We want to build a massage and deep-heat robot for physiotherapy clinics: a wheeled cart with a collaborative arm that strokes a heated head over a client's back while the therapist supervises. Therapists wear out their hands on this work. Plan on 300 a year. The skin lies 750 to 900 mm above the floor, and the head must sit square on it at least 800 mm out from the arm's base axis. It works at 20 to 80 N, with 150 N as the limit. The arm ends in an ISO 9409-1-50-4-M6 flange and carries 5 kg there on top of the head. The heat is 250 kHz current through the tissue, and the skin must stay below 43 °C.

One person pushes it from room to room, so aim for 115 kg, through 800 mm doorways, no more than 1.1 m long with the arm folded. While working it may take up 900 mm of floor width. IEC 60601-1 applies. Folded, it mustn't tip on a 10° slope, and I don't want it going over when somebody leans on it with 220 N at 1 m height, from any side, arm in or out. It runs from a 220 V socket, about 400 W in treatment. Therapist and client each need a way to stop it, and staff must be able to get the head off a client with the power gone. It gets wiped down with gel and disinfectant all day.

We're a machining and sheet-metal shop with a small assembly team. The largest part we can injection mould is about 150 mm across, and joints have to be built by one person at a bench. Clinics won't send carts back, so fans, power supplies and electronics must come out on site with the arm still on.

**Design reasoning**

**What the couch and the doorway ask**

The contact face hangs 280 mm below the wrist 1 axis when the head points straight down: 100 mm to the flange and 180 mm of head. For skin at 900 mm that axis is at 1,180 mm. The shoulder is at 994 mm, so two links of 425 and 395 mm must climb 186 mm: √(820² − 186²) = 799 mm, plus 102 mm to the head's axis, is 901 mm. That clears the 800 mm, and lower skin is easier.

A doorway of 800 mm wants a narrow cart, while a stretched arm and a 220 N push want a wide one. That conflict shapes the lower half of the machine.

**Six axes, not a column**

A vertical slide with flat-swinging links would carry the arm's weight in its bearings. But the head must tilt both ways to follow a back, so it needs nearly as many joints, and a long slide has to be sealed against gel. I take six rotary axes, all in closed housings.

**The shoulder sets the large joint**

The worst pose has both links level and the head turned outward. For it I estimate these masses and levers: upper arm 11.2 kg at 0.21 m, forearm 3.7 at 0.61, wrists 1.8 at 0.84 and 1.6 at 0.87, head 3 at 1.01. That makes about 103 N m. The 5 kg payload, centred on the flange's face, adds 5 × 9.81 × 0.96 = 47, so about 150 N m.

The three large joints share a size 32 strain wave reducer, 100:1, rated 151 N m average and 233 peak. The motor gives 2.4 × 100 × 0.65 = 156 N m continuously and the brake holds 2 × 100 = 200. The elbow needs about 65 N m, far above the small joint's 11, so it takes the large joint too.

The three wrist joints use a size 14 reducer, 11 N m average and 28 peak. Pressing with 150 N loads wrist 1 with 150 × 0.102 = 15.3 N m, less about 4.6 of weight.

Weight far out costs most, so the 80 mm forearm tube is bored to 76 mm between its seats. Bending there is about 65,000 / 9,300 = 7 MPa; strength isn't the issue.

**Joints that one person can build**

Reducer, motor, bearings and brake form a cartridge that slides into its housing from the output end. A pilot centres the reducer. A diamond pin, relieved toward the axis, only clocks it, so pilot and pin don't fight over the same radius. Screws carry the torque by friction.

A hollow sleeve, 15 mm bore in the large joints and 10 mm in the small, passes the power pair and signal lead from board to board. An outside harness would snag and be hard to wipe. The RF treatment lead does run outside, in clips, as a plug-in accessory away from the drives' wiring.

Housings are sand-cast A356, machined at the seats. Milling these cored T-shapes from solid would mean reaching round corners. Links are turned 6061 tubes.

**A head that gives**

The electrode is 316 stainless, 78 mm across, with six polished lobes. It floats 5 mm against a foam ring, meant to start giving at about 40 N and to reach its stop at about 150 N. An acetal plunger guides and insulates it, in two hard-anodised lands. A six-axis force sensor sits above.

Seven thermistors touch the skin, one in each lobe and one between them. The hottest turns the power down from 40 °C and cuts it at 42 °C. Fat under a standing lobe can warm ahead of the skin, so RF is enabled only with 20 N of pressure and 20 mm/s of travel.

**Keeping a narrow cart upright**

With the arm stretched sideways and 5 kg on it, I estimate the centre of gravity 54 mm inside the wheels' tipping line. 1,280 N × 0.054 m means 69 N at 1 m tips it. Ballast on the centre line, about 0.18 m inside that line, adds 1.8 N m per kg; the missing 150 N m would take some 85 kg. Fixed feet wide enough to help would reach out to ±395 mm, and with the folded arm reaching about 440 mm to the right of the centre line the cart would no longer pass the door.

So two legs draw out 240 mm down a 7.5° slope, until their feet stand at ±380 mm. Retracted, the feet hang 240 × sin 7.5° = 31 mm clear of the floor. Each leg is a 24.8 mm C45 bar with 65 mm left in its guide. An estimated 940 N at the foot, 252 mm outside the guide, gives 237 N m, or about 205 MPa at the flatted section, where normalised C45 yields at about 305. Sensors report both legs out before the arm may leave its folded pose.

**Frame and covers at 300 a year**

Two 8 mm laser-cut S235 plates and four 30 × 30 × 4 mm posts are welded into the frame. A 14.5 mm milled plate on top gives the arm a true seat.

The shell and skirt halves are far beyond a 150 mm mould, so they are thermoformed from 4 mm ABS and routed. The joint caps, 118 and 80 mm across and 900 of each a year, are moulded. Bezel, head body and trims are machined aluminium.

**Supply and stopping**

Mains passes a fused inlet, filter, inrush limiter and 800 VA isolating transformer. The limiter's 13 Ω hold switch-on below 311 / 13 = 24 A. From there run a 48 V, 600 W supply for the arm, a 24 V supply for the controls, and the floating RF generator.

The red button and the client's switch drop one safety relay. RF stops at once, the drives stop and hold, and 48 V goes 0.3 s later, when the brakes have closed. With mains gone, a rear button opens the base and wrist brakes from a battery, so the head can be swung aside. Shoulder and elbow stay braked, so upper arm and forearm can't fall; the head is held by hand while its wrist is free.

**Building and reaching things later**

Frame, wheels, legs and transformer come first, then skirt, rear panel and the arm's foot, then the bonded shell from above. The electronics sit on two shelves that slide in through the left door. Screen and stop button go in from the front. The arm is joined from the base outward, its leads plugged in before each cap closes.

For service, four screws free the fan tray at the rear. Behind it lie the shelves' plugs, and two screws free each shelf. The transformer, filter and inrush limiter stay on the base plate.

**Check against the brief**

- Reach 800 mm: met, 901 mm at the highest skin.
- 5 kg on top of the head: shoulder at its limit, about 150 of 151 N m with the payload centred on the flange's face, and missed as an all-day load if its centre lies farther out. Wrist 1 missed as an all-day load: an estimated 13.6 N m against 11, though below its 28 peak. Wrist 2 carries an estimated (5 × 0.10 + 3 × 0.17) × 9.81 = 9.9 N m, and passes 11 once the payload's centre lies 22 mm farther out. Both need the next reducer, size 17, in wider housings; with that weight on it, the shoulder needs a stronger reducer and motor, sized for the payload's real centre.
- 20 to 80 N: not shown yet. The press alone gives 80 × 0.102 = 8.2 N m at wrist 1 before its weight is taken off, but drag pulls 0.28 m below that axis: (11 − 8.2) / 0.28 = 10 N of it uses up the rest, or 26 N with the weight of a plumb head. Drag on gelled skin must be measured, and the new wrist drive chosen for it.
- 150 N press: 10.7 of 11 N m at wrist 1, but only with the head plumb, still and loaded at its centre. Tilt, drag or force on one lobe passes the 11 and stays below the 28 peak, so 150 N is for short spells.
- Flange: met, four M6 on 50 mm.
- Doorway 800 mm: met, under 735 mm with castors swivelled out, and under 785 mm once they stand 50 mm farther out.
- Length 1.1 m: met, about 980 mm, from the folded elbow to the stop button.
- Floor width 900 mm: met, 790 mm over the feet.
- Mass 115 kg: missed, estimated 125 kg. Can you accept that, and a little more for the changes here? Weight saved low down would cost stability.
- 10° slope folded: about 13° estimated, to be tested.
- 220 N push: sideways with legs out, about 221 N with the payload, to be tested. Missed lengthwise with the arm past the castors (126 N with payload) and missed folded (about 178 N). For these the cart carries a warning against pushing and leaning, which cures neither: the castors must move back 0.10 m, for 126 + 1,280 × 0.10 = 254 N, and castors and front wheels outward 0.05 m a side, for 178 + 1,226 × 0.05 = 239 N, which leaves something for the heavier drives. Base plate and skirt grow with them; this also lifts the bare 221 N.
- Wipe-down: missed at the head, whose 72 open 2 mm vents let in gel and disinfectant just above the skin. They must be closed or covered with a membrane; the other seals are to be tested.
- Skin below 43 °C, 400 W, pushing by one person, the rest of IEC 60601-1: to be tested.
- Stops and power-off release: to be tested. The red button and the release are built in; the client's is a hand switch on a lead, to be packed with every cart, that plugs into a rear socket; only the socket is in the model yet. Its two contacts are normally closed, one for each channel of the safety relay, so the arm can't run with the switch left in the box.
- Service on site: met for fans, both supplies, controller and RF generator; to be tested for transformer, filter and inrush limiter, which are fixed low on the base plate. Filter and limiter are screwed on from below, above the skirt's floor, and need fixings reached from above.

Other risks: the arm has no hard stops, so the controller alone keeps it off the console, and nothing does while the release is held. Each joint needs an end stop. Stops can't rule out every pose that touches the console, so there the controller, or whoever holds the release, must still keep the arm clear. The feet are set to one room's floor and may need resetting in another. One left hanging lets the cart lean before it holds, so a switch in each foot must keep the arm folded until it bears. The reducer's outline and ratings need the supplier's confirmation.

Open points, none of them in the model below yet:

- Wheel positions and foot switches: no cart goes out before they're built and tip-tested.
- Wrist 1, wrist 2 and shoulder drives: no cart goes out before they can carry the 5 kg payload and take the measured drag.
- End stops, the client's hand switch, closed head vents, and filter and limiter fixings: needed before release too.

design.py (build123d, millimetres) builds the pieces and their assembly, and ends with product, the parts list, where each made piece names the folder of its shop programs. Its other words: bodies: what moves as one, the first standing still; joins: how the copies of a body hold; joints: a tree, each at 0 in the pose drawn; stops: copies that meet at the end of a range; couples: gears, screws, belts and cables; followers: pushed along until they touch; springs: their two ends; cables: drawn only; order: each copy with the way it comes from, and how far; show: about six seconds of the product at work; yearly: how many are made in a year; spec: the ratings, loads, sizes and flows of such a product; drives: what moves each axis; tools: tool points with their payload; unit: two parts of one bought reducer or screw; tolerances: datums, sizes and fits that matter, by piece. Part 1 of 5:

FILE: design.py
import functools
import math

from build123d import *


UP = (Align.CENTER, Align.CENTER, Align.MIN)
DOWN = (Align.CENTER, Align.CENTER, Align.MAX)
CUT = Mode.SUBTRACT

# ---------------------------------------------------------------- console covers
COVER_WALL, COVER_GAP = 4, 1  # shell and skirt are formed in halves, which meet in a seam; the shell's is bonded and filled
SKIRT_Z, PAST_SEAM, SKIRT_SEAM, GLUE_LINE = 186, 8, 0.3, 0.16
SIDE_Y, FIELD_Y, SKIRT_Y, VENT_Y = 190, 178, 199, 192

# A cover is lofted through ribs that run from the seam to the flat field of its side.
# Rib: corner radius; seam (x, z); start and end of the bevel (x, y, z); mouth of the field (x, y, z); floor of the field (x, z).
SHELL_RIBS = [
    (20, (-162, 140), (-153, 168, 149), (-128, 196, 168), (-76, 196, 200), (-58, 270)),
    (22, (-160, 238), (-151, 166, 230), (-126, 195, 218), (-82, 192, 228), (-64, 274)),
    (20, (-121, 256), (-112, 152, 256), (-94, FIELD_Y, 262), (-78, FIELD_Y, 272), (-66, 282)),
    (14, (-121, 768), (-112, 152, 766), (-94, FIELD_Y, 758), (-78, FIELD_Y, 748), (-66, 732)),
    (14, (-131, 790), (-122, 162, 789), (-100, SIDE_Y, 787), (-78, SIDE_Y - 1, 774), (-64, 738)),
    (26, (-131, 895), (-122, 162, 887), (-98, SIDE_Y, 864), (-64, SIDE_Y, 778), (-56, 742)),
    (40, (282, 895), (285, 162, 887), (295, SIDE_Y, 864), (262, SIDE_Y, 778), (250, 742)),
    (18, (334, 947), (339, 162, 940), (352, SIDE_Y, 920), (326, SIDE_Y, 772), (306, 742)),
    (24, (523, 947), (521, 166, 940), (484, SIDE_Y, 920), (404, SIDE_Y, 712), (384, 692)),
    (12, (696, 761), (676, 164, 775), (638, SIDE_Y, 758), (470, SIDE_Y, 660), (446, 644)),
    (24, (681, 728), (667, 160, 734), (640, SIDE_Y, 720), (484, SIDE_Y, 630), (458, 620)),
    (60, (680, 370), (667, 160, 370), (640, SIDE_Y, 370), (484, SIDE_Y + 1, 360), (458, 380)),
    (30, (690, 210), (676, 164, 210), (646, 195, 215), (402, 195, 328), (386, 350)),
    (20, (690, 140), (676, 164, 149), (646, 195, 168), (338, 195, 266), (316, 284)),
    (30, (320, 140), (320, 168, 149), (318, 195, 168), (308, 195, 200), (284, 266)),
]
FACE_Y, SUNK_Y = SKIRT_Y - COVER_WALL, VENT_Y - COVER_WALL
SKIRT_RIBS = [  # on the inside of its wall
    (16, (-166, 88), (-158, 171, 96), (-133, FACE_Y, 112), (16, FACE_Y, 131), (50, 130)),
    (30, (-163, 165), (-154, 171, 165), (-131, FACE_Y, 165), (8, FACE_Y, 147), (48, 137)),
    (22, (-160, 341), (-151, 171, 333), (-129, FACE_Y, 314), (10, FACE_Y, 162), (52, 145)),
    (25, (340, 346), (340, 171, 337), (340, FACE_Y, 319), (336, FACE_Y, 160), (326, 145)),
    (22, (688, 346), (674, 167, 338), (647, FACE_Y, 319), (360, FACE_Y, 134), (346, 126)),
    (55, (689, 136), (675, 167, 139), (647, FACE_Y, 147), (370, FACE_Y, 102), (354, 102)),
    (45, (630, 42), (621, 171, 49), (604, FACE_Y, 58), (386, FACE_Y, 76), (360, 84)),
    (60, (515, 14), (513, 180, 21), (510, FACE_Y, 29), (388, FACE_Y - 1, 62), (358, 77)),
    (25, (400, 26), (398, 173, 34), (390, FACE_Y - 4, 46), (362, FACE_Y - 5, 62), (344, 76)),
    (26, (64, 26), (70, 171, 35), (81, SUNK_Y, 49), (92, SUNK_Y, 63), (104, 77)),
    (24, (37, 88), (40, 173, 95), (47, FACE_Y - 5, 103), (59, SUNK_Y + 1, 109), (74, 112)),
    (35, (-50, 88), (-50, 171, 96), (-50, FACE_Y, 112), (32, FACE_Y - 2, 120), (58, 123)),
]
FIELD_ROUNDS = (16, 16, 9, 9)  # at the bevel's two edges, the mouth and the floor
FENDER_Y, FENDER_X, FENDER_Z = 247, (-55, 40), (104, 170)  # the skirt flares out to this width, and fades between these places
ARCH_AT, ARCH_R, ARCH_FOOT = (490, 158), 147, 35
DISC_AT, DISC_D, DISC_HOLE = (487, 160), 216, 190
DOOR_CORNERS, DOOR_R, DOOR_GAP = [(-54, 298), (280, 298), (330, 352), (408, 410), (408, 618), (305, 717), (-54, 717)], 36, 0.5
WINDOW_AT, WINDOW_SLANT, WINDOW_LENGTH = (510, 778), -44, 100
WINDOW_RIM, WINDOW_HOLE, WINDOW_CLEAR, WINDOW_T = 66, 40, 32, 4
PORT_AT, PORT_D = (-22, 801), 20
DECK_Z, DECK_HOLE = 895, 140
HUMP_Z, HUMP_HOLE_XS, HUMP_HOLE_Y, HUMP_HOLE = 947, (435, 475), 50, 12  # under the top panel, for its standoffs and for the key to the screen's screws
SCREEN_AT, SCREEN_SLOPE, SCREEN_HOLE_X, SCREEN_HOLE = (620, 861), 47, 606, (131, 304, 10)
SCREEN_DROP = 183
STOP_X, STOP_Z, STOP_HOLE = 681, 655, 60
REAR_X, REAR_HOLE_Z, REAR_HOLE, REAR_SAW, REAR_SAW_OFF = -121, 500, (220, 340), 125, 42  # sawn opening over the rear panel
PEG_Y, PEG_Z, PEG_D = 118, 737, 28
VENT_AT, VENT_PITCH, VENT_ROW, VENT_SLOT, VENT_COUNT = (63, 121), 41, (11, -16), (19, 6), (7, 3)
# The wheels stand as far out as the skirt allows. They carry the cart with its arm folded; at work it stands on its stabilisers too.
# For when these are in, and for the arm's reach past the castors, it carries the warning of IEC 60601-1 against pushing and leaning.
WHEEL_X, WHEEL_Y, WHEEL_D, WHEEL_W, WHEEL_SLOT_X, WHEEL_SLOT = 510, 160, 200, 50, 520, (250, 58)
WHEEL_WAY = (196, 2 * WHEEL_Y)  # the skirt's floor is open between the wheels, so that each half slides off past its wheel
CASTOR_X, CASTOR_Y, CASTOR_H, CASTOR_SLOT = -98, 207, 87, (64, 452)
LEG_SLOT = (78, 356, 16)  # the skirt's floor is open round the stabilisers
SCREEN = Pos(SCREEN_AT[0], 0, SCREEN_AT[1]) * Rot(0, SCREEN_SLOPE, 0)  # on the glass; x runs down the slope


def mix(*terms):
    return tuple(sum(weight * point[i] for weight, point in terms) for i in range(3))


def eased(corners, radii, closed):
    """Guide points that round each corner of a line of points."""
    def toward(a, b, radius):
        share = min(radius / math.dist(a, b), 1 / 3)
        return mix((1 - share, a), (share, b))
    inner = range(len(corners)) if closed else range(1, len(corners) - 1)
    guide = [p for k, r in zip(inner, radii) for p in (toward(corners[k], corners[k - 1], r), corners[k], toward(corners[k], corners[(k + 1) % len(corners)], r))]
    return guide if closed else [corners[0], *guide, corners[-1]]


def on_spline(guide, closed, slope=False):
    """Points, or slopes, at each third of the cubic spline that follows the guide points."""
    g = [guide[-1], *guide, *guide[:2]] if closed else [mix((2, guide[0]), (-1, guide[1])), *guide, mix((2, guide[-1]), (-1, guide[-2]))]
    spots = [(k, s / 3) for k in range(len(g) - 3) for s in range(3)] + [(len(g) - 4, 1)]
    if slope:
        return [mix(*zip((-(1 - t) ** 2 / 2, 1.5 * t * t - 2 * t, 0.5 + t - 1.5 * t * t, t * t / 2), g[k:k + 4])) for k, t in spots]
    return [mix(*zip(((1 - t) ** 3 / 6, t ** 3 / 2 - t * t + 2 / 3, 1 / 6 + t * (1 + t - t * t) / 2, t ** 3 / 6), g[k:k + 4])) for k, t in spots]


def flared(point):
    fade = lambda v, full, none: (1 + math.cos(math.pi * min(max((v - full) / (none - full), 0), 1))) / 2
    x, y, z = point
    return x, y + (FENDER_Y - SKIRT_Y) * fade(x, *FENDER_X) * fade(z, *FENDER_Z) * max(y, 0) / SKIRT_Y, z


@functools.cache
def cover_net(cover, inset):
    """Rows of points on the left half of the shell or the skirt, inset under its outer face."""
    ribs, field_y, inset = (SHELL_RIBS, FIELD_Y, inset) if cover == "shell" else (SKIRT_RIBS, SUNK_Y, inset - COVER_WALL)
    middle = mix(*((1 / len(ribs), (x, field_y, z)) for *_, (x, z) in ribs))
    lines = [[(seam[0], -PAST_SEAM, seam[1]), start, end, mouth, (floor[0], field_y, floor[1]), mix((0.8, (floor[0], field_y, floor[1])), (0.2, middle))] for _, seam, start, end, mouth, floor in ribs]
    guide = [eased(line, FIELD_ROUNDS, False) for line in zip(*(eased(ring, [rib[0] for rib in ribs], True) for ring in zip(*lines)))]
    shaped = lambda p: Vector(flared(p) if cover == "skirt" else p)
    grid = lambda around, along: [on_spline(line, False, along) for line in zip(*(on_spline(ring, True, around) for ring in zip(*guide)))]
    way = lambda p, slope: shaped(mix((1, p), (0.01, slope))) - shaped(mix((1, p), (-0.01, slope)))
    net = [[shaped(p) - way(p, u).cross(way(p, v)).normalized() * inset for p, u, v in zip(*rows)] for rows in zip(grid(False, False), grid(True, False), grid(False, True))]
    return [[(row[0].X, -PAST_SEAM, row[0].Z), *(tuple(p) for p in row[1:])] for row in net]


@functools.cache
def cover_faces(cover, inset):
    """The smooth face through those points with its flat field, and its edge past the seam."""
    through = lambda a, b, c, d: [a, mix((-5 / 6, a), (3, b), (-1.5, c), (1 / 3, d)), mix((1 / 3, a), (-1.5, b), (3, c), (-5 / 6, d)), d]
    net = cover_net(cover, inset)
    patches = [Face.make_bezier_surface([through(*line) for line in zip(*(through(*row[j:j + 4]) for row in net[i:i + 4]))]) for i in range(0, len(net) - 1, 3) for j in range(0, len(net[0]) - 1, 3)]
    edge, field = (Wire([Edge.make_bezier(*through(*(row[j] for row in net[i:i + 4]))) for i in range(0, len(net) - 1, 3)]) for j in (0, -1))
    return [*patches, Face(field)], edge


def cover_body(cover, inset):
    faces, edge = cover_faces(cover, inset)
    return Solid(Shell([*faces, Face(edge)])).fix()


@functools.cache
def cover_wall(cover):
    (outer, edge), (inner, hole) = cover_faces(cover, 0), cover_faces(cover, COVER_WALL)
    return Solid(Shell([*outer, *inner, Face(edge, [hole])])).fix()


def side_plane(y):
    """A plane beside the console, on which a sketch's x and y are the console's x and z."""
    return Plane.XZ.offset(-y)


def arch_outline(grow):
    """The skirt's side view: all that lies under the skirt line and the wheel arch."""
    with BuildSketch() as outline:
        with Locations((ARCH_AT[0], SKIRT_Z + grow)):
            Rectangle(1600, 400, align=(Align.CENTER, Align.MAX))
        with Locations(ARCH_AT):
            Circle(ARCH_R + grow)
        fillet([v for v in outline.vertices() if abs(v.X - ARCH_AT[0]) < ARCH_R + grow and v.Y > SKIRT_Z - 1], ARCH_FOOT - grow)
    return outline.sketch


def door_outline(grow):
    with BuildSketch() as outline:
        Polygon(*DOOR_CORNERS, align=None)
        fillet(outline.vertices(), DOOR_R)
        if grow:
            offset(amount=grow)
    return outline.sketch


def vent_places():
    return [(VENT_AT[0] + k * VENT_PITCH + row * VENT_ROW[0], VENT_AT[1] + row * VENT_ROW[1]) for row in range(VENT_COUNT[1]) for k in range(VENT_COUNT[0])]


@functools.cache
def make_left_shell():
    arch, door = arch_outline(COVER_GAP), door_outline(DOOR_GAP)
    with BuildPart() as openings:
        with Locations((300, GLUE_LINE / 2, 500)):
            Box(1200, 20, 1200, align=(Align.CENTER, Align.MAX, Align.CENTER))
        with BuildSketch(side_plane(300)):
            add(arch)
        extrude(amount=310)
        with BuildSketch(side_plane(300)):
            add(door)
            with Locations(WINDOW_AT):
                SlotCenterToCenter(WINDOW_LENGTH, WINDOW_HOLE, rotation=WINDOW_SLANT)
        extrude(amount=150)
        with BuildSketch(Plane.XY.offset(DECK_Z - 20)):
            Circle(DECK_HOLE / 2)
        extrude(amount=30)
        with BuildSketch(Plane.XY.offset(HUMP_Z - 20)):
            with Locations([(x, HUMP_HOLE_Y) for x in HUMP_HOLE_XS]):
                Circle(HUMP_HOLE / 2)
        extrude(amount=30)
        with BuildSketch(Plane.XY.offset(HUMP_Z)):
            with Locations((SCREEN_HOLE_X, 0)):
                RectangleRounded(*SCREEN_HOLE)
        extrude(amount=-SCREEN_DROP)
        with BuildSketch(Plane.YZ.offset(STOP_X - 20)):
            with Locations((0, STOP_Z)):
                Circle(STOP_HOLE / 2)
        extrude(amount=30)
        with BuildSketch(side_plane(REAR_HOLE[0] / 2)):
            with Locations((REAR_X - REAR_SAW_OFF, REAR_HOLE_Z)):
                SlotCenterToCenter(REAR_HOLE[1], REAR_SAW, rotation=90)
        extrude(amount=REAR_HOLE[0])
    return cover_wall("shell").cut(openings.part).solid()


def make_right_shell():
    with BuildPart() as openings:
        with BuildSketch(side_plane(-FIELD_Y + 10)):
            with Locations(PORT_AT):
                Circle(PORT_D / 2)
        extrude(amount=40)
        with BuildSketch(Plane.YZ.offset(REAR_X - 10)):
            with Locations((-PEG_Y, PEG_Z)):
                Circle(PEG_D / 2 + COVER_GAP)
        extrude(amount=30)
    return make_left_shell().mirror(Plane.XZ).cut(openings.part).solid()


@functools.cache
def make_left_skirt():
    arch = arch_outline(0)
    with BuildPart() as kept:
        with BuildSketch(side_plane(300)):
            add(arch)
        extrude(amount=300 - SKIRT_SEAM / 2)
        with BuildSketch(side_plane(300)):
            with Locations(DISC_AT):
                Circle(DISC_HOLE / 2)
            with Locations(vent_places()):
                SlotOverall(*VENT_SLOT)
        extrude(amount=120, mode=CUT)
        with BuildSketch():
            with Locations((WHEEL_SLOT_X, WHEEL_Y)):
                SlotOverall(*WHEEL_SLOT)
            with Locations((WHEEL_X, 0)):
                RectangleRounded(*WHEEL_WAY, 12)
            with Locations((CASTOR_X, 0)):
                RectangleRounded(*CASTOR_SLOT, 12)
            with Locations((sum(LEG_XS) / 2, 0)):
                RectangleRounded(*LEG_SLOT)
        extrude(amount=SKIRT_Z - 60, mode=CUT)
    return (cover_wall("skirt") & kept.part).solid()


def make_right_skirt():
    return make_left_skirt().mirror(Plane.XZ)


# ---------------------------------------------------------------- shared features and standard parts
LEAD = 0.5  # lead-in chamfer
SLIP, SUNK = 0.04, 0.3  # play of a pilot, off the shaft; depth of a countersunk head under a round face
CLEAR = {3: 3.4, 4: 4.5, 5: 5.5, 6: 6.6, 8: 9}
PITCH = {3: 0.5, 4: 0.7, 5: 0.8, 6: 1, 8: 1.25, 10: 1.5, 16: 2}
PIN_PLAY, KEYWAY_PLAY = 0.02, 0.1  # of a dowel pin in the hole and in the notch that slip over it
KEY = {3: 2.5, 4: 3, 5: 4, 6: 5, 8: 6}
CAP_HEAD = {3: 5.5, 4: 7, 5: 8.5, 6: 10, 8: 13}
FLAT_HEAD = {3: 6.72, 4: 8.96, 5: 11.2}
SHEET_BEND = 0.38  # neutral fibre, as a share of the thickness


def frame(origin, x, z):
    return Plane(origin, x_dir=x, z_dir=z).location


def around(radius, count, start=0, z=0):
    return [Rot(0, 0, start + 360 * k / count) * Pos(radius, 0, z) for k in range(count)]


def radial(radius, count, start=0, z=0):
    """Places on a cylinder, each with its z pointing outward."""
    return [at * Rot(0, 90, 0) for at in around(radius, count, start, z)]


def grid(xs, ys, z=0):
    return [Pos(x, y, z) for x in xs for y in ys]


def both(value):
    return -value, value


FLIP = Rot(180, 0, 0)


def half_section(outline):
    """Corners (diameter, z), or (diameter, z, c) with a chamfer c, or with a radius if c is negative."""
    with BuildSketch() as section:
        Polygon(*((d / 2, z) for d, z, *_ in outline), align=None)
        for d, z, *edge in outline:
            if edge:
                corner = section.vertices().sort_by_distance((d / 2, z))[0]
                chamfer(corner, edge[0]) if edge[0] > 0 else fillet(corner, -edge[0])
    return section.sketch


def turned(outline):
    section = half_section(outline)
    with BuildPart() as body:
        with BuildSketch(Plane.XZ):
            add(section)
        revolve(axis=Axis.Z)
    return body.part


def ring(outer, inner, z0, z1, edge=0):
    more = (edge,) * bool(edge)
    return turned([(inner, z0, *more), (outer, z0, *more), (outer, z1, *more), (inner, z1, *more)])


def countersunk(m, depth, sunk=SUNK):
    """The cutter of a clearance hole for an ISO 10642 screw, from z = 0 down."""
    top = FLAT_HEAD[m] + 2 * sunk
    return turned([(0, -depth), (CLEAR[m], -depth), (CLEAR[m], (CLEAR[m] - top) / 2), (top + 1, 0.5), (0, 0.5)])


def keyed(body, across, top, depth):
    with BuildPart() as screw:
        add(body)
        with BuildSketch(Plane.XY.offset(top)):
            RegularPolygon(across / 2, 6, major_radius=False)
        extrude(amount=-depth, mode=CUT)
    return screw.part


@functools.cache
def make_cap_screw(m, length):
    return keyed(turned([(0, -length), (m, -length, 0.12 * m), (m, 0), (CAP_HEAD[m], 0), (CAP_HEAD[m], m, 0.08 * m), (0, m)]), KEY[m], m, 0.55 * m)


@functools.cache
def make_flat_screw(m, length):
    return keyed(turned([(0, -length), (m, -length, 0.1 * m), (m, (m - FLAT_HEAD[m]) / 2), (FLAT_HEAD[m], 0), (0, 0)]), KEY[m] * 0.8, 0, 0.44 * m)


@functools.cache
def make_set_screw(m, length):
    return keyed(turned([(0, -length), (m, -length, 0.12 * m), (m, 0), (0, 0)]), m / 2, 0, 0.6 * m)


@functools.cache
def make_pin(d, length):
    return turned([(0, 0), (d, 0, 0.1 * d), (d, length, 0.1 * d), (0, length)])


DIAMOND_LAND, DIAMOND_ANGLE = 1, 60  # width of a diamond pin's two lands, and the angle between the flats at each
DIAMOND_PRESS, DIAMOND_PLAY = 0.01, 0.02  # its shank is so much over, and its head so much under the nominal size


@functools.cache
def make_diamond_pin(d, length, shank_l):
    """A round shank, and a head that bears on its lands along y and is relieved along x."""
    shank, head, slope = d + DIAMOND_PRESS, d - DIAMOND_PLAY, math.tan(math.radians(DIAMOND_ANGLE / 2))
    waist = (DIAMOND_LAND + slope * math.sqrt(head ** 2 - DIAMOND_LAND ** 2)) / 2
    body = turned([(0, 0), (shank, 0, 0.1 * d), (shank, shank_l), (head, shank_l), (head, length, 0.1 * d), (0, length)])
    with BuildPart() as diamond:
        add(body)
        with BuildSketch(Plane.XY.offset(shank_l)):
            Circle(d)
            Polygon((waist, 0), (0, waist / slope), (-waist, 0), (0, -waist / slope), align=None, mode=CUT)
        extrude(amount=length - shank_l, mode=CUT)
    return diamond.part


@functools.cache
def make_nut(m, across, height):
    with BuildPart() as nut:
        with BuildSketch():
            RegularPolygon(across / 2, 6, major_radius=False)
            Circle(m / 2, mode=CUT)
        extrude(amount=height)
    return nut.part


@functools.cache
def make_washer(outer, inner, t):
    return ring(outer, inner, 0, t)


STUD = {3: 6, 4: 8}  # stud of a male-female standoff


@functools.cache
def make_standoff(m, length, stud=None):
    with BuildPart() as post:
        with BuildSketch():
            RegularPolygon((5.5 if m == 3 else 7) / 2, 6, major_radius=False)
        extrude(amount=length)
        Cylinder(m / 2, stud or STUD[m], align=DOWN)
        with Locations((0, 0, length)):
            Hole(m / 2, min(length - 1, 7))
    return post.part


# ---------------------------------------------------------------- joint modules
# A module's z runs along its axis from the seam at its output to its cap, and x along its housing's branch.
SEAM, BAND_T = 0.5, 1.5  # running gap between two links; thickness of the band over their screws
SEAM_SCREWS, SEAM_START, BAND_STRETCH = 8, 22.5, 1.6
RATIO = 100
BOARD_T, GASKET_T, GASKET_GAP, WEB_T, LID_T = 1.6, 3, 2, 3, 1.5  # the foam gasket is squeezed by a third
CAP_LIP, REGISTER_DEPTH, DRAFT = 3, 4, 0.02
COLUMN_START, LEAD_ANGLE, BRAKE_LEAD_ANGLE = 30, 90, 180
CAST_STOCK, CORE_STOCK = 3, 2


class LARGE:
    """J1 to J3: size 32 gear with a short cup, 85 x 23 motor."""
    name = "Large"
    od, wall, branch_z, top, blend = 118, 4.5, 75, 140, 8
    mouth, seat_z, ring_z, pilot, register = 112, 43.5, 53.5, 92, 110
    spigot, spigot_l, land, pocket, web_z, boss = 100, 17, 104, 82, -3, 35
    seam_screw, seal_w, play, pin = (5, 16), 5, 0.08, (4, 12)
    gear_d, gear_t, gear_pcd, gear_screw, gear_screws, gear_back = 110, 31.5, 100, (5, 40), 12, 50
    out_z, out_d, out_t, out_pcd, out_screw, out_screws = 6, 76, 14, 57, (5, 16), 8
    teeth_d, teeth_w, cover_t, gear_nose = 81.3, 10, 6.5, 90
    carrier_d, floor_t, carrier_pcd, carrier_screw, carrier_boss = 91.5, 9, 54, (4, 10), 42
    bearing, sleeve_bearing, spring_h = "6805", "6803", 2
    motor_d, stack_l, coil_l, rim, gap_d, rotor_bore = 85, 23, 5.5, 2.2, 63, 51
    plate_t, lead_slot = 10, 8
    journal, shaft_bore, sleeve, sleeve_bore = 24, 19, 17, 15
    nut_d, nut_pitch, nut_thread, nut_slot, sleeve_seal, cup_boss = 29, 1, 5, 4, (23, 3), 41
    brake_d, brake_t, brake_pcd, brake_screw = 80, 18, 58, (3, 14)
    column_pcd, standoffs, ring_ds = 70, (8, 6, 20), (30, 52)
    board_d, board_flat, board_hole, lid_d, cap_side = 102, 46.5, 18, 90, 13
    way_r, core_d, power_pitch, phase_pitch = 50, 2, 5, 3.5
    # Mouths of the sockets on the cap's side of the drive board: how far from the axis, and how far aside
    branch_power, branch_signal, shaft_power, shaft_signal = (33, -5), (36, 7.5), (15, 3), (15, -9)
    motor_socket, brake_socket, encoder_socket = (31.5, 0), (36, -7), (36, 4)


class SMALL:
    """J4 to J6: size 14 gear, 50 x 14 motor."""
    name = "Small"
    od, wall, branch_z, top, blend = 80, 3.5, 47, 101, 6
    mouth, seat_z, ring_z, pilot, register = 74, 16, 25, 57, 74
    spigot, spigot_l, land, pocket, web_z, boss = 64, 11, 68, 50, -1, 20
    seam_screw, seal_w, play, pin = (3, 12), 4, 0.05, (3, 8)
    gear_d, gear_t, gear_pcd, gear_screw, gear_screws, gear_back = 72, 7, 64, (3, 14), 6, 35
    out_z, out_d, out_t, out_pcd, out_screw, out_screws = 5, 46, 10, 34, (3, 10), 6
    teeth_d, teeth_w, cover_t, gear_nose = 35.6, 7, 5, pilot - SLIP
    carrier_d, floor_t, carrier_pcd, carrier_screw, carrier_boss = 56.5, 6, 38, (3, 6), 30
    bearing, sleeve_bearing, spring_h = "6803", "6801", 1.5
    motor_d, stack_l, coil_l, rim, gap_d, rotor_bore = 50, 14, 4, 1.6, 35, 26
    plate_t, lead_slot = 8, 6
    journal, shaft_bore, sleeve, sleeve_bore = 16, 13, 12, 10
    nut_d, nut_pitch, nut_thread, nut_slot, sleeve_seal, cup_boss = 19, 0.75, 4, 3, (16, 3), 24
    brake_d, brake_t, brake_pcd, brake_screw = 54, 12, 42, (3, 12)
    column_pcd, standoffs, ring_ds = 46, (8, 6, 12), (22, 38)
    board_d, board_flat, board_hole, lid_d, cap_side = 70, 30, 13, 59, 10
    way_r, core_d, power_pitch, phase_pitch = 32.3, 1.4, 2, 2
    branch_power, branch_signal, shaft_power, shaft_signal = (27, -7), (26.5, 3), (9, 5), (9, -5)
    motor_socket, brake_socket, encoder_socket = (22.5, 0), (26.5, -7.5), (26.5, 2.5)


BEARINGS = {"6801": (12, 21, 5, 14.8), "6803": (17, 26, 5, 19.9), "6805": (25, 37, 7, 28.8)}  # bore, outside, width, inner ring's outside
FLAT, BOSS_H, PLATE_SCREW, BRAKE_GRIP, BRAKE_PILOT, COIL_GAP = 0.8, 1.5, (3, 8), 5, 1, 1
HUB_WALL, HUB_SCREW, SLEEVE_FLAT, SLEEVE_PLAY, SLEEVE_ANGLE = 5, (3, 5), 0.4, 0.02, 90
BRIDGE_T, BRIDGE_LIP, BRIDGE_STUD = 2, 0.6, 8
NUT_SLOT_DEPTH, NUT_WEB, INPUT_SEAL, BOND_PLAY = 1.5, 1, (3.5, 2.5), 0.03  # the input seal's section; play of a seat with retaining compound
DIAMOND_SUNK, DIAMOND_ZONE = 0.5, 0.08  # the round shank of the gear's pin ends so far under the gear's seat; position tolerance of its hole
for m in (LARGE, SMALL):
    m.bearing_name, (*m.bearing, m.race) = m.bearing, BEARINGS[m.bearing]
    m.rebate = m.od - 2 * BAND_T
    m.seam_z = -(SEAM + m.spigot_l) / 2
    m.seal_z = 0.5 + m.seal_w
    m.floor_z = m.gear_back + m.floor_t
    m.wave_z = m.gear_back - m.cover_t - 0.5 - m.teeth_w
    m.bearing_z, m.hub_d = m.floor_z - m.bearing[2], m.race - 0.4
    m.shaft_z = m.wave_z - m.nut_thread
    m.nut_floor = m.shaft_z - 3 * m.nut_pitch
    m.sleeve_seal_z = m.nut_floor - NUT_WEB
    m.nut_z = m.sleeve_seal_z - m.sleeve_seal[1] - NUT_SLOT_DEPTH
    m.stack_z = m.floor_z + COIL_GAP + m.coil_l
    m.plate_z = m.stack_z + m.stack_l + m.coil_l + COIL_GAP
    m.plate_d = m.motor_d + 1.6
    m.brake_z = m.plate_z + m.plate_t
    m.brake_bore = m.journal + 6
    m.column_z = m.brake_z + m.brake_t
    m.reader_z = m.column_z + m.standoffs[0]
    m.bridge_z = m.reader_z + BOARD_T
    m.board_z = m.bridge_z + BRIDGE_T + m.standoffs[1]
    m.cap_web_z = m.board_z + BOARD_T + m.standoffs[2]
    m.tail_z = m.reader_z - 3.5
    m.lead_z = m.stack_z + m.stack_l + m.coil_l / 2
    m.carrier_sink = m.carrier_screw[0] + 0.2
    m.pin_seat = m.pin[1] / 2
    m.diamond = (*m.pin, m.pin_seat - DIAMOND_SUNK)
    m.gear_places = around(m.gear_pcd / 2, m.gear_screws, 180 / m.gear_screws, m.seat_z - m.gear_t)
    m.out_places = around(m.out_pcd / 2, m.out_screws, 180 / m.out_screws, m.web_z)
    m.carrier_places = around(m.carrier_pcd / 2, 4, 45, m.floor_z - m.carrier_sink)
    m.plate_places = radial(m.carrier_d / 2, 3, COLUMN_START, m.plate_z + m.plate_t / 2 - 0.2)
    m.brake_places = around(m.brake_pcd / 2, 3, 0, m.brake_z + m.brake_screw[1] - BRAKE_GRIP)
    m.seam_places = radial(m.rebate / 2, SEAM_SCREWS, SEAM_START, m.seam_z)
    # Pins clock the gear in its housing, the flange on the gear and the next link on the flange, so a joint keeps its zero. Each z points out of the pin's seat.
    # The pilot alone centres the gear: its pin is a diamond pin, pressed in with retaining compound, the lands along the bolt circle and the relief toward the axis
    m.gear_pin, m.out_pin = Pos(m.gear_pcd / 2, 0, m.seat_z) * FLIP, Pos(m.out_pcd / 2, 0, m.out_z)
    m.key_pin = radial(m.spigot / 2, 1, 0, -SEAM - m.pin[0])[0]
    m.sleeve_screw = radial(m.sleeve / 2 - SLEEVE_FLAT + HUB_SCREW[1], 1, SLEEVE_ANGLE, m.seam_z)[0]
    m.sleeve_access = radial(m.spigot / 2, 1, SLEEVE_ANGLE, m.seam_z)[0]
    m.ring_screw = radial(m.journal / 2 - FLAT + HUB_SCREW[1], 1, 0, m.column_z + 2.3)[0]


def seated(m, *places):
    """Where pins stand that are pressed in to half their length."""
    return [at * Pos(0, 0, -m.pin_seat) for at in places]


def columns(m, z=0):
    return around(m.column_pcd / 2, 3, COLUMN_START, z)


def d_bore(m, z0, z1):
    """The bore that the rotor shaft's flat drives."""
    with BuildPart() as bore:
        with BuildSketch(Plane.XY.offset(z0)):
            Circle(m.journal / 2)
            with Locations((m.journal / 2 - FLAT + SLIP, 0)):
                Rectangle(5, m.journal, align=(Align.MIN, Align.CENTER), mode=CUT)
        extrude(amount=z1 - z0)
    return bore.part


def roller_race(m, grow):
    z, half = m.out_z + m.out_t * 0.55, m.out_t * 0.22 + grow
    return turned([(m.out_d - 2 * half, z), (m.out_d + 1, z - half - 0.5), (m.out_d + 1, z + half + 0.5)])


@functools.cache
def make_gear_case(m):
    """Outer ring of the crossed roller bearing, circular spline and back cover."""
    front, flange, cover = m.out_z + 1, m.seat_z - m.gear_t, m.gear_back - m.cover_t
    room, seal_d, seal_z = m.teeth_d + 4, m.hub_d + 2 * INPUT_SEAL[0], cover + INPUT_SEAL[1]
    body = turned([(m.out_d + 0.6, front), (m.gear_nose, front, LEAD), (m.gear_nose, flange), (m.gear_d, flange, LEAD), (m.gear_d, m.seat_z, LEAD), (m.pilot - SLIP, m.seat_z), (m.pilot - SLIP, m.gear_back, 1),
                   (m.carrier_boss, m.gear_back), (m.carrier_boss, m.gear_back - 2), (m.hub_d + 1, m.gear_back - 2), (m.hub_d + 1, seal_z), (seal_d, seal_z), (seal_d, cover), (m.teeth_d + 0.2, cover), (m.teeth_d + 0.2, m.wave_z),
                   (room, m.wave_z), (room, m.out_z + m.out_t + 0.3), (m.out_d + 0.6, m.out_z + m.out_t + 0.3)])
    race = roller_race(m, 0)
    with BuildPart() as case:
        add([body, race])
        with Locations(m.gear_places):
            Cylinder(CLEAR[m.gear_screw[0]] / 2, m.gear_t, align=UP, mode=CUT)
        with Locations(m.gear_pin):
            Cylinder((m.pin[0] + PIN_PLAY) / 2, m.gear_t, align=UP, mode=CUT)
        with Locations(around(m.carrier_pcd / 2, 4, 45, m.gear_back)):
            Hole(m.carrier_screw[0] / 2, m.cover_t - 0.3)
    return case.part


def out_threads(m):
    return [Pos(0, 0, m.out_z - m.web_z) * at for at in m.out_places]


@functools.cache
def make_gear_output(m):
    body, race = ring(m.out_d, m.boss, m.out_z, m.out_z + m.out_t, LEAD), roller_race(m, 0.1)
    with BuildPart() as output:
        add(body)
        add(race, mode=CUT)
        with Locations(out_threads(m)):
            Cylinder(m.out_screw[0] / 2, m.out_t - 3, align=UP, mode=CUT)
        with Locations(m.out_pin):
            Cylinder((m.pin[0] + PIN_PLAY) / 2, m.pin_seat + 1, align=UP, mode=CUT)
    return output.part


@functools.cache
def make_flexspline(m):
    z, end, skin = m.out_z + m.out_t, m.wave_z + m.teeth_w, m.teeth_d / 60
    return turned([(m.nut_d + 1, z), (m.cup_boss + 2, z), (m.cup_boss + 2, z + 1), (m.teeth_d, z + 1, -2), (m.teeth_d, end), (m.teeth_d - 2 * skin, end), (m.teeth_d - 2 * skin, z + 1 + skin, skin - 2),
                   (m.cup_boss, z + 1 + skin), (m.cup_boss, z + 4), (m.nut_d + 1, z + 4)])


@functools.cache
def make_wave_generator(m):
    """The rotor shaft's flat drives it, and the wave nut clamps its hub against the front bearing's inner ring."""
    d, ball, mid = m.teeth_d * 0.96, m.teeth_d * 0.07, m.teeth_d * 0.41
    body, bore = ring(d, 2, m.wave_z, m.wave_z + m.teeth_w), d_bore(m, m.wave_z, m.wave_z + m.teeth_w)
    back, relief = m.wave_z + m.teeth_w, m.bearing[0] + 0.2
    hub = turned([(m.journal, back), (m.hub_d, back), (m.hub_d, m.bearing_z), (relief, m.bearing_z), (relief, m.bearing_z - 1.5), (m.journal, m.bearing_z - 2)])
    track = ring(2 * mid + 0.8 * ball, 2 * mid - 0.8 * ball, m.wave_z + m.teeth_w / 2, m.wave_z + m.teeth_w)
    with BuildPart() as wave:
        add([body, hub])
        add([bore, track], mode=CUT)
        with Locations(around(mid, 13, 0, m.wave_z + m.teeth_w / 2)):
            Cylinder(ball / 2, ball * 0.8, align=UP)
    return wave.part


def wave_nut_outline(m):
    seat, web, core = m.sleeve_seal[0], m.sleeve + 1, m.journal - m.nut_pitch
    return [(seat, m.nut_z, 0.3), (m.nut_d, m.nut_z, 0.3), (m.nut_d, m.wave_z, 0.3), (core, m.wave_z), (core, m.nut_floor), (web, m.nut_floor), (web, m.sleeve_seal_z), (seat, m.sleeve_seal_z)]


def nut_tapped(m):
    return m.nut_thread + m.nut_pitch


@functools.cache
def make_wave_nut(m):
    """Goes in through the gear's output, and is tightened by a socket with four teeth; it carries the seal on the sleeve."""
    body = turned(wave_nut_outline(m))
    with BuildPart() as nut:
        add(body)
        with Locations((0, 0, m.wave_z)):
            Hole(m.journal / 2, nut_tapped(m))
        with Locations(around(m.nut_d / 2, 4, 0, m.nut_z)):
            Box(m.nut_d / 2, m.nut_slot, NUT_SLOT_DEPTH, align=UP, mode=CUT)
    return nut.part


def shaft_seal(shaft, case, width, press):
    """A small seal that stands on z = 0, and is open toward the grease below it."""
    lip, wall = shaft - press, (case - shaft) / 4
    return turned([(case, 0), (case, width, 0.3), (shaft + wall, width), (lip, width / 3), (shaft + wall, 0.3), (shaft + 2 * wall, width - 1), (case - 1.5 * wall, width - 1), (case - 1.5 * wall, 0)])


@functools.cache
def make_sleeve_seal(m):
    return shaft_seal(m.sleeve, m.sleeve_seal[0] + SEAL_PRESS / 2, m.sleeve_seal[1], LIP_PRESS / 2)


@functools.cache
def make_input_seal(m):
    return shaft_seal(m.hub_d, m.hub_d + 2 * INPUT_SEAL[0], INPUT_SEAL[1], LIP_PRESS)


def output_flange_outline(m):
    return [(m.sleeve, -m.spigot_l, LEAD), (m.spigot - m.play, -m.spigot_l, 1), (m.spigot - m.play, -SEAM), (m.land, -SEAM, 0.3), (m.land, m.out_z, LEAD), (m.boss - SLIP, m.out_z), (m.boss - SLIP, m.out_z + 3, LEAD),
            (m.sleeve, m.out_z + 3, LEAD)]


def flange_hub(m):
    return m.sleeve + 2 * HUB_WALL


@functools.cache
def make_output_flange(m):
    body, pocket = turned(output_flange_outline(m)), ring(m.pocket, flange_hub(m), -m.spigot_l, m.web_z)
    with BuildPart() as flange:
        add(body)
        add(pocket, mode=CUT)
        with Locations(m.out_places):
            Cylinder(CLEAR[m.out_screw[0]] / 2, m.out_z - m.web_z, align=UP, mode=CUT)
        with Locations(m.seam_places):
            Cylinder(m.seam_screw[0] / 2, (m.rebate - m.pocket) / 2 + 1, align=DOWN, mode=CUT)
        with Locations(m.out_pin, m.key_pin):
            Cylinder(m.pin[0] / 2, m.pin_seat, align=DOWN, mode=CUT)
        with Locations(m.sleeve_access):
            Cylinder(CLEAR[4] / 2, (m.spigot - m.pocket) / 2 + 1, align=DOWN, mode=CUT)
            Cylinder(HUB_SCREW[0] / 2, m.spigot / 2, align=DOWN, mode=CUT)
    return flange.part


SEAL_PRESS, LIP_PRESS = 0.3, 0.8  # on the diameter


@functools.cache
def make_lip_seal(m):
    z, case, lip = m.seal_z, m.mouth + SEAL_PRESS, m.land - LIP_PRESS
    return turned([(case, 0.5), (case, z, 0.4), (m.mouth - 2.4, z), (m.mouth - 2.4, 1.6), (m.land + 2.6, 1.6), (m.land + 1.4, z - 1), (lip, z - 1.6), (m.land + 1.2, 0.5)])


def carrier_outline(m):
    front, seat = m.gear_back - BOSS_H, m.bearing[1] + BOND_PLAY  # the outer ring is bonded, and takes the wave generator's thrust both ways
    return [(m.race + 3, front, 0.3), (m.carrier_boss - SLIP, front, 0.3), (m.carrier_boss - SLIP, m.gear_back), (m.carrier_d, m.gear_back, LEAD), (m.carrier_d, m.brake_z, 0.3), (m.plate_d, m.brake_z, 0.3), (m.plate_d, m.plate_z),
            (m.motor_d + 0.05, m.plate_z, 0.3), (m.motor_d + 0.05, m.stack_z), (m.motor_d - m.rim, m.stack_z), (m.motor_d - m.rim, m.floor_z), (seat, m.floor_z, 0.3), (seat, m.bearing_z), (m.race + 3, m.bearing_z)]


def lead_place(m):
    """The end of the open slot down which the motor's leads slide with their plug on; they clock the stator."""
    return radial(m.carrier_d / 2, 1, LEAD_ANGLE, m.lead_z)[0]

@functools.cache
def make_carrier(m):
    body, sink, screw = turned(carrier_outline(m)), countersunk(PLATE_SCREW[0], 5), m.carrier_screw[0]
    with BuildPart() as carrier:
        add(body)
        with Locations(around(m.carrier_pcd / 2, 4, 45, m.floor_z)):
            Hole(CLEAR[screw] / 2, m.floor_t)
            Hole(CAP_HEAD[screw] / 2 + 0.25, m.carrier_sink)
        with Locations(m.plate_places):
            add(sink, mode=CUT)
        with BuildSketch(Plane(lead_place(m))):
            SlotCenterPoint((-20, 0), (0, 0), m.lead_slot)
        extrude(amount=-lead_slot_depth(m), mode=CUT)
    return carrier.part


def lead_slot_depth(m):
    return (m.carrier_d - m.motor_d) / 2 + 1


def end_plate_outline(m):
    pocket, pilot, bore = m.plate_z + m.bearing[2] + m.spring_h, m.brake_bore - SLIP, m.journal + 2
    seat = m.bearing[1] + 0.025  # the outer ring slides under its spring
    return [(seat, m.plate_z, 0.3), (m.plate_d - SLIP, m.plate_z, 0.3), (m.plate_d - SLIP, m.brake_z, 0.3), (pilot, m.brake_z), (pilot, m.brake_z + BRAKE_PILOT, 0.3), (bore, m.brake_z + BRAKE_PILOT, 0.3), (bore, pocket), (seat, pocket)]


PLATE_THREAD, PLATE_DRILLED = 7, 8.5


@functools.cache
def make_end_plate(m):
    body = turned(end_plate_outline(m))
    with BuildPart() as plate:
        add(body)
        with Locations(around(m.brake_pcd / 2, 3, 0, m.brake_z)):
            Hole(m.brake_screw[0] / 2, m.plate_t)
        with Locations([at * Pos(0, 0, (m.plate_d - m.carrier_d) / 2) for at in m.plate_places]):
            Hole(PLATE_SCREW[0] / 2, PLATE_THREAD)
            Hole((PLATE_SCREW[0] - PITCH[3]) / 2, PLATE_DRILLED)
    return plate.part


def rotor_shaft_outline(m):
    seat, end, rotor = m.bearing[0], m.journal - SLIP, m.stack_z - 2
    return [(m.shaft_bore, m.shaft_z, 0.3), (end, m.shaft_z, 0.6), (end, m.bearing_z - 1), (seat, m.bearing_z), (seat, m.floor_z), (m.race - 0.4, m.floor_z), (m.race - 0.4, rotor - 1.5),
            (m.rotor_bore + 2, rotor - 1.5, 0.3), (m.rotor_bore + 2, rotor), (m.rotor_bore - 0.03, rotor), (m.rotor_bore - 0.03, rotor + m.stack_l + 4, LEAD), (m.race - 0.4, rotor + m.stack_l + 4),
            (m.race - 0.4, m.plate_z), (seat, m.plate_z), (seat, m.plate_z + m.bearing[2]), (end, m.plate_z + m.bearing[2] + 1), (end, m.tail_z, 0.3), (m.shaft_bore, m.tail_z, 0.3)]


def shaft_flats(m):
    return (m.shaft_z, m.wave_z + m.teeth_w + 1), (m.brake_z, m.tail_z)


def shaft_thread(m):
    """Runs out under the wave generator."""
    return m.nut_thread + 2 * m.nut_pitch


@functools.cache
def make_rotor_shaft(m):
    body = turned(rotor_shaft_outline(m))
    with BuildPart() as shaft:
        add(body)
        for z0, z1 in shaft_flats(m):
            with Locations((m.journal / 2 - FLAT, 0, z0)):
                Box(5, m.journal, z1 - z0, align=(Align.MIN, Align.CENTER, Align.MIN), mode=CUT)
    return shaft.part


def ball_row(race, width, play):
    return [(race + play, width / 2 - 1 - play), (race + 2 + play, width / 2), (race + play, width / 2 + 1 + play)]


@functools.cache
def make_inner_ring(bearing):
    bore, _, width, race = BEARINGS[bearing]
    return turned([(bore, 0, 0.3), (race, 0, 0.3), *ball_row(race, width, 0), (race, width, 0.3), (bore, width, 0.3)])


@functools.cache
def make_outer_ring(bearing):
    _, outside, width, race = BEARINGS[bearing]
    return turned([(outside, width, 0.3), (outside, 0, 0.3), (race + 0.2, 0, 0.3), *ball_row(race, width, 0.2), (race + 0.2, width, 0.3)])


@functools.cache
def make_wave_spring(m):
    return ring(m.bearing[1] - 0.6, m.race + 2.2, 0, m.spring_h)


@functools.cache
def make_stator(m):
    with BuildPart() as stack:
        with BuildSketch(Plane.XY.offset(m.stack_z)):
            Circle(m.motor_d / 2)
            Circle(m.gap_d / 2, mode=CUT)
            with PolarLocations(m.gap_d / 2, 18):
                Rectangle(2.4, 1.2, mode=CUT)
        extrude(amount=m.stack_l)
    return stack.part


@functools.cache
def make_windings(m):
    outer, inner = m.motor_d / 2 - m.rim, m.gap_d / 2 + 1.3
    with BuildPart() as coils:
        for z in (m.stack_z - m.coil_l, m.stack_z + m.stack_l):
            with BuildSketch(Plane.XY.offset(z)):
                Circle(outer)
                Circle(inner, mode=CUT)
                with PolarLocations(outer, 18, start_angle=10):
                    Rectangle(outer - inner, 1, mode=CUT)
            extrude(amount=m.coil_l)
    return coils.part


@functools.cache
def make_rotor(m):
    with BuildPart() as rotor:
        with BuildSketch(Plane.XY.offset(m.stack_z - 2)):
            Circle(m.gap_d / 2 - 0.6)
            Circle(m.rotor_bore / 2, mode=CUT)
            with PolarLocations(m.gap_d / 2 - 0.6, 20):
                Rectangle(4, 0.5, mode=CUT)
        extrude(amount=m.stack_l + 4)
    return rotor.part


@functools.cache
def make_brake(m):
    """Pressure plate, armature and coil body, with threads for the board's columns."""
    z, room = m.brake_z, m.brake_pcd - 5
    body = turned([(m.brake_bore, z), (m.brake_d, z, LEAD), (m.brake_d, m.column_z, LEAD), (m.brake_bore, m.column_z), (m.brake_bore, z + 3.6), (room, z + 3.6), (room, z + 1.4), (m.brake_bore, z + 1.4)])
    with BuildPart() as brake:
        add(body)
        with Locations(m.brake_places):
            Hole(CLEAR[3] / 2, m.brake_t)
            Cylinder(3, m.brake_t, align=UP, mode=CUT)
        with Locations(columns(m, m.column_z)):
            Hole(1.5, STUD[3] + 1)
    return brake.part


@functools.cache
def make_brake_disc(m):
    z = m.brake_z
    body = turned([(2, z + 1.5), (m.brake_pcd - 6, z + 1.5), (m.brake_pcd - 6, z + 3.5), (m.journal + 5, z + 3.5), (m.journal + 5, z + 8), (2, z + 8)])
    bore = d_bore(m, z, z + 8)
    with BuildPart() as disc:
        add(body)
        add(bore, mode=CUT)
    return disc.part


@functools.cache
def make_motor_ring(m):
    (inner, outer), hub_d, foot = m.ring_ds, m.journal + 2 * HUB_WALL, m.column_z + 0.4
    body = turned([(2, foot), (hub_d, foot), (hub_d, m.tail_z - 0.5), (outer, m.tail_z - 0.5), (outer, m.reader_z - 1), (inner + 1.2, m.reader_z - 1), (inner + 1.2, m.tail_z), (2, m.tail_z)])
    bore = d_bore(m, m.column_z, m.tail_z)
    with BuildPart() as hub:
        add(body)
        add(bore, mode=CUT)
        with Locations(m.ring_screw):
            Cylinder(HUB_SCREW[0] / 2, 2 * HUB_SCREW[1], mode=CUT)
    return hub.part


@functools.cache
def make_output_ring(m):
    """Its hub stands against the sleeve's bearing, which sets the gap to the reader."""
    foot, face, hub_d = m.tail_z + 0.5, m.reader_z - 1, m.sleeve + 2.5
    return turned([(m.sleeve, foot), (m.ring_ds[0], foot), (m.ring_ds[0], face), (hub_d, face), (hub_d, m.bridge_z), (m.sleeve, m.bridge_z)])


@functools.cache
def make_reader(m):
    with BuildPart() as reader:
        with BuildSketch(Plane.XY.offset(m.reader_z)):
            Circle(m.brake_d / 2)
            Circle(m.sleeve / 2 + 1.75, mode=CUT)
            with Locations(columns(m)):
                Circle(1.6, mode=CUT)
        extrude(amount=BOARD_T)
        with Locations((m.ring_ds[0] / 2 - 1, 0, m.reader_z), (0, m.ring_ds[1] / 2 - 3, m.reader_z)):
            Box(4, 4, 0.7, align=DOWN)
    return reader.part


def bridge_outline(m):
    _, seat, width, race = BEARINGS[m.sleeve_bearing]
    z, rim, hub_d, top = m.bridge_z, m.column_pcd + 8, seat + 4, m.bridge_z + width + BRIDGE_LIP
    return [(seat, z, 0.3), (rim, z, 0.3), (rim, z + BRIDGE_T, 0.3), (hub_d, z + BRIDGE_T), (hub_d, top, 0.3), (race + 2, top), (race + 2, z + width), (seat, z + width)]


@functools.cache
def make_bridge(m):
    """Carries the bearing of the sleeve's encoder end; it centres itself on the sleeve before its columns are tightened."""
    body = turned(bridge_outline(m))
    with BuildPart() as bridge:
        add(body)
        with Locations(columns(m, m.bridge_z + BRIDGE_T)):
            Hole(CLEAR[3] / 2, BRIDGE_T)
    return bridge.part


def sleeve_span(m):
    return -m.spigot_l, m.bridge_z + BEARINGS[m.sleeve_bearing][2] + BRIDGE_LIP


def sleeve_outline(m):
    (front, back), d = sleeve_span(m), m.sleeve - SLEEVE_PLAY
    return [(m.sleeve_bore, front, 0.3), (d, front, LEAD), (d, back, 0.3), (m.sleeve_bore, back, 0.3)]


def sleeve_flat_end(m):
    return m.seam_z + 3


@functools.cache
def make_sleeve(m):
    """Comes out from the cap end with its encoder ring, once the set screw on its flat is slack."""
    body = turned(sleeve_outline(m))
    with BuildPart() as sleeve:
        add(body)
        with Locations(Rot(0, 0, SLEEVE_ANGLE) * Pos(m.sleeve / 2 - SLEEVE_FLAT, 0, sleeve_flat_end(m))):
            Box(2, m.sleeve, m.spigot_l, align=(Align.MIN, Align.CENTER, Align.MAX), mode=CUT)
    return sleeve.part


def board_outline(m):
    """The leads come up past three flats."""
    with BuildSketch() as outline:
        Circle(m.board_d / 2)
        with Locations((0, m.board_flat)):
            Rectangle(2 * m.board_flat, 2 * m.board_d, align=(Align.CENTER, Align.MAX), mode=Mode.INTERSECT)
    return outline.sketch


@functools.cache
def make_drive_board(m):
    outline = board_outline(m)
    with BuildPart() as board:
        with BuildSketch():
            add(outline)
            Circle(m.board_hole / 2, mode=CUT)
            with Locations(columns(m)):
                Circle(1.6, mode=CUT)
        extrude(amount=BOARD_T)
    return board.part


def gasket_sizes(m):
    return m.od, m.register - 0.2


@functools.cache
def make_gasket(m):
    return ring(*gasket_sizes(m), 0, GASKET_T)


def cap_outline(m):
    """The cap's rim is drafted both ways from the parting at its foot."""
    foot, side, face = m.top + GASKET_GAP, m.top + m.cap_side, m.cap_web_z + WEB_T + LID_T
    lip, low, crown = m.register - 0.3, foot - CAP_LIP - GASKET_GAP, m.lid_d + 6
    inside, step = lip - 2.6, face - 3
    return [(0, m.cap_web_z), (crown - 4, m.cap_web_z), (inside - 2 * DRAFT * (side - low), side - 0.5), (inside, low), (lip - 0.2, low), (lip, foot), (m.od, foot), (m.od - 2 * DRAFT * m.cap_side, side, -1.5),
            (crown + 1.5, step), (crown, face, -1), (m.lid_d + 0.4, face), (m.lid_d + 0.3, face - LID_T), (0, face - LID_T)]


@functools.cache
def make_cap(m):
    body, sink = turned(cap_outline(m)), countersunk(3, WEB_T, 0.1)
    with BuildPart() as cap:
        add(body)
        with Locations(columns(m, m.cap_web_z + WEB_T)):
            add(sink, mode=CUT)
    return cap.part


@functools.cache
def make_lid(m):
    with BuildPart() as lid:
        Cylinder(m.lid_d / 2, LID_T, align=UP)
    return lid.part


def band_sizes(m, outer=None):
    return outer or m.od, m.rebate - BAND_STRETCH, m.spigot_l - 0.8


@functools.cache
def make_band(m, outer=None):
    outer, inner, width = band_sizes(m, outer)
    return ring(outer, inner, 0, width)


def module_places(m):
    """Each part of a module: what it turns with, and where its copies stand."""
    once, front = [Location()], m.bearing_z
    sunk = lambda places: [at * Pos(0, 0, -SUNK) for at in places]
    return {
        "gear case": ("housing", once), "gear output": ("output", once), "flexspline": ("output", once), "wave generator": ("rotor", once),
        "input seal": ("housing", [Pos(0, 0, m.gear_back - m.cover_t)]), "wave nut": ("rotor", once), "sleeve seal": ("rotor", [Pos(0, 0, m.nut_z + NUT_SLOT_DEPTH)]),
        "gear screw": ("housing", [at * FLIP for at in m.gear_places]), "gear pin": ("housing", seated(m, m.gear_pin)), "flange pin": ("output", seated(m, m.out_pin, m.key_pin)),
        "output flange": ("output", once), "output screw": ("output", [at * FLIP for at in m.out_places]), "lip seal": ("housing", once),
        "carrier": ("housing", once), "carrier screw": ("housing", m.carrier_places),
        "outer ring": ("housing", [Pos(0, 0, front), Pos(0, 0, m.plate_z)]), "inner ring": ("rotor", [Pos(0, 0, front), Pos(0, 0, m.plate_z)]),
        "wave spring": ("housing", [Pos(0, 0, m.plate_z + m.bearing[2])]),
        "stator": ("housing", once), "windings": ("housing", once), "rotor": ("rotor", once), "rotor shaft": ("rotor", once),
        "end plate": ("housing", once), "plate screw": ("housing", sunk(m.plate_places)),
        "brake": ("housing", once), "brake disc": ("rotor", once), "brake screw": ("housing", m.brake_places),
        "sleeve": ("output", once), "motor ring": ("rotor", once), "output ring": ("output", once), "reader": ("housing", once),
        "sleeve screw": ("output", [m.sleeve_screw]), "ring screw": ("rotor", [m.ring_screw]),
        "bridge": ("housing", once), "sleeve outer ring": ("housing", [Pos(0, 0, m.bridge_z)]), "sleeve inner ring": ("output", [Pos(0, 0, m.bridge_z)]),
        "reader standoff": ("housing", columns(m, m.column_z)), "board standoff": ("housing", columns(m, m.bridge_z + BRIDGE_T)), "cap standoff": ("housing", columns(m, m.board_z + BOARD_T)),
        "drive board": ("housing", [Pos(0, 0, m.board_z + BOARD_T) * Rot(0, 180, 0)]), "gasket": ("housing", [Pos(0, 0, m.top)]), "cap": ("housing", once),
        "cap screw": ("housing", columns(m, m.cap_web_z + WEB_T - 0.1)), "lid": ("housing", [Pos(0, 0, m.cap_web_z + WEB_T)]),
        "seam screw": ("output", sunk(m.seam_places)),
    }


# ---------------------------------------------------------------- arm
FOOT_Z, D1, SHOULDER, UPPER_ARM, ELBOW, FOREARM, D4, D5, D6 = 842, 152, 182, 425, 160, 395, 170, 102, 100
YAW, UPPER_RISE, FORE_RISE, WRIST_RISE, HEAD_LEAN = 15.5, 126.5, 7.5, 1, 4.5

AT_SHOULDER = Pos(0, 0, FOOT_Z + D1) * Rot(0, 0, YAW)
AT_UPPER = AT_SHOULDER * Pos(0, -SHOULDER, 0) * Rot(0, -UPPER_RISE, 0)
AT_FORE = AT_UPPER * Pos(UPPER_ARM, -ELBOW, 0) * Rot(0, UPPER_RISE - FORE_RISE, 0)
AT_WRIST = AT_FORE * Pos(FOREARM, D4, 0) * Rot(0, FORE_RISE - WRIST_RISE, 0)
AT_HAND = AT_WRIST * Pos(D5, 0, 0) * Rot(HEAD_LEAN, 0, 0)
AT_HEAD = AT_HAND * Pos(0, 0, -D6)

SIZES = [LARGE] * 3 + [SMALL] * 3
HOUSINGS = [
    AT_SHOULDER * frame((0, 0, -LARGE.branch_z), (0, -1, 0), (0, 0, 1)),
    AT_UPPER * frame((0, LARGE.branch_z, 0), (1, 0, 0), (0, -1, 0)),
    AT_UPPER * frame((UPPER_ARM, -LARGE.branch_z, 0), (-1, 0, 0), (0, 1, 0)),
    AT_FORE * frame((FOREARM, SMALL.branch_z, 0), (-1, 0, 0), (0, -1, 0)),
    AT_WRIST * frame((SMALL.branch_z, 0, 0), (0, -1, 0), (-1, 0, 0)),
    AT_HAND * frame((0, 0, -SMALL.branch_z), (-1, 0, 0), (0, 0, 1)),
]


def branch(m, x):
    """On a housing's branch, x from its axis; z points out of the branch."""
    return frame((x, 0, m.branch_z), (0, 0, 1), (1, 0, 0))


TUBE_PLAY = 0.1  # of a spigot in its tube; the countersunk screws take it up
WAIST_RAMP = (21, 27)  # the forearm's tube is bored out between its seats, to spare the shoulder


class UPPER_TUBE:
    od, bore, seat, spigot_l, spigot_bore, screw, screw_z, face = 92, 82, 83, 22, 64, (5, 12), 11, 92
    start, end, pin, pin_seat, waist = 63, UPPER_ARM - 63, LARGE.pin, 8, bore


class FORE_TUBE:
    od, bore, seat, spigot_l, spigot_bore, screw, screw_z, face = SMALL.od, 69, 70, 18, 56, (3, 10), 5.5, SMALL.rebate
    start, end, pin, pin_seat, waist = 100, FOREARM - 45, SMALL.pin, 6.2, 76


BASE_REACH, WRIST_REACH, HAND_REACH = (length - m.branch_z - SEAM for length, m in ((SHOULDER, LARGE), (D4, SMALL), (D5, SMALL)))
# Each housing: its module, the distance to its branch's face, and the tube that it carries on a spigot
HOUSING_KINDS = {
    "base": (LARGE, BASE_REACH, None), "arm": (LARGE, UPPER_TUBE.start, UPPER_TUBE), "forearm": (SMALL, FOREARM - FORE_TUBE.end, FORE_TUBE),
    "wrist": (SMALL, WRIST_REACH, None), "hand": (SMALL, HAND_REACH, None),
}
ELBOW_SEAM = frame((0, ELBOW - LARGE.branch_z, 0), (1, 0, 0), (0, 1, 0))
ELBOW_SPIGOT = frame((FORE_TUBE.start, 0, 0), (0, 0, 1), (1, 0, 0))
OUTPUTS = [
    Pos(0, 0, FOOT_Z + D1 - LARGE.branch_z),
    HOUSINGS[0] * branch(LARGE, BASE_REACH + SEAM),
    AT_FORE * ELBOW_SEAM,
    HOUSINGS[4] * branch(SMALL, WRIST_REACH + SEAM),
    HOUSINGS[5] * branch(SMALL, HAND_REACH + SEAM),
    AT_HAND * Pos(0, 0, -SMALL.branch_z),
]
UPPER_ENDS = [HOUSINGS[k] * branch(LARGE, UPPER_TUBE.start) for k in (1, 2)]
FORE_ENDS = [AT_FORE * ELBOW_SPIGOT, HOUSINGS[3] * branch(SMALL, FOREARM - FORE_TUBE.end)]
TUBE_KEY_ANGLE, SPIGOT_KEY_ANGLES = 90, {"arm": 90, "forearm": 0}  # both of a tube's keys lie on one side


def fitted(m, part):
    """Where the copies of a module's part stand in the three joints of that size."""
    carried, places = module_places(m)[part]
    return [(OUTPUTS if carried == "output" else HOUSINGS)[k] * at for k in range(6) if SIZES[k] is m for at in places]


def tube_places(tube, sunk=0):
    return radial(tube.face / 2 - sunk, SEAM_SCREWS, SEAM_START, tube.screw_z)


def tube_key(tube, angle=TUBE_KEY_ANGLE):
    """Where the pin that clocks a tube stands out of its spigot."""
    return radial(tube.seat / 2, 1, angle, tube.pin[0])[0]


def keyway_sizes(m):
    """Width and depth of the notch that slips over a key pin."""
    return m.pin[0] + KEYWAY_PLAY, 2 * m.pin[0]


def keyway(m):
    width, depth = keyway_sizes(m)
    with BuildPart() as notch:
        with Locations((m.spigot / 2 - 1, 0, -SEAM)):
            Box((m.rebate - m.spigot) / 2 + 2, width, depth, align=(Align.MIN, Align.CENTER, Align.MAX))
    return notch.part


def socket_cutter(m):
    """What is machined off a link's end that takes an output flange: face, bore, band's rebate, keyway and screw holes."""
    deep, far = -m.spigot_l - SEAM, m.od + 20
    body = turned([(0, deep), (m.spigot, deep), (m.spigot, -SEAM, LEAD), (m.rebate, -SEAM, 0.3), (m.rebate, deep + SEAM), (far, deep + SEAM), (far, 10), (0, 10)])
    sink, notch = countersunk(m.seam_screw[0], (m.rebate - m.spigot) / 2 + 1), keyway(m)
    with BuildPart() as cutter:
        add(body)
        add(notch)
        with Locations(m.seam_places):
            add(sink)
    return cutter.part


def spigot_cutter(tube, key):
    """What is machined off a link's end that takes a tube: shoulder, spigot, face, threads and the key pin's seat."""
    far, seat = tube.od + 45, tube.seat - TUBE_PLAY
    body = turned([(seat, 0), (far, 0), (far, tube.spigot_l + 10), (0, tube.spigot_l + 10), (0, tube.spigot_l), (seat, tube.spigot_l, 1)])
    with BuildPart() as cutter:
        add(body)
        with Locations(tube_places(tube)):
            Cylinder(tube.screw[0] / 2, (tube.face - tube.spigot_bore) / 2 + 1, align=DOWN)
        with Locations(key):
            Cylinder(tube.pin[0] / 2, 2 * tube.pin_seat)
    return cutter.part


@functools.cache
def housing_body(kind):
    """The outside of a housing as cast."""
    m, reach, tube = HOUSING_KINDS[kind]
    full, root, far = reach - (0 if tube else m.spigot_l), m.od * 0.95, reach + 20
    arm = turned([(0, 0), (root, 0), (root + (m.od - root) * far / full, far), (0, far)])
    with BuildPart() as body:
        with Locations((0, 0, -CAST_STOCK)):
            Cylinder(m.od / 2, m.top + 2 * CAST_STOCK, align=UP, rotation=(0, 0, 180))
        with Locations(branch(m, 0)):
            add(arm)
        fillet(body.edges().filter_by(GeomType.BSPLINE), m.blend)
        split(bisect_by=Plane.YZ.offset(reach + CAST_STOCK), keep=Keep.BOTTOM)
        if tube:
            with Locations(branch(m, reach)):
                Cylinder(tube.seat / 2 + CORE_STOCK, tube.spigot_l + CAST_STOCK, align=UP)
    return body.part
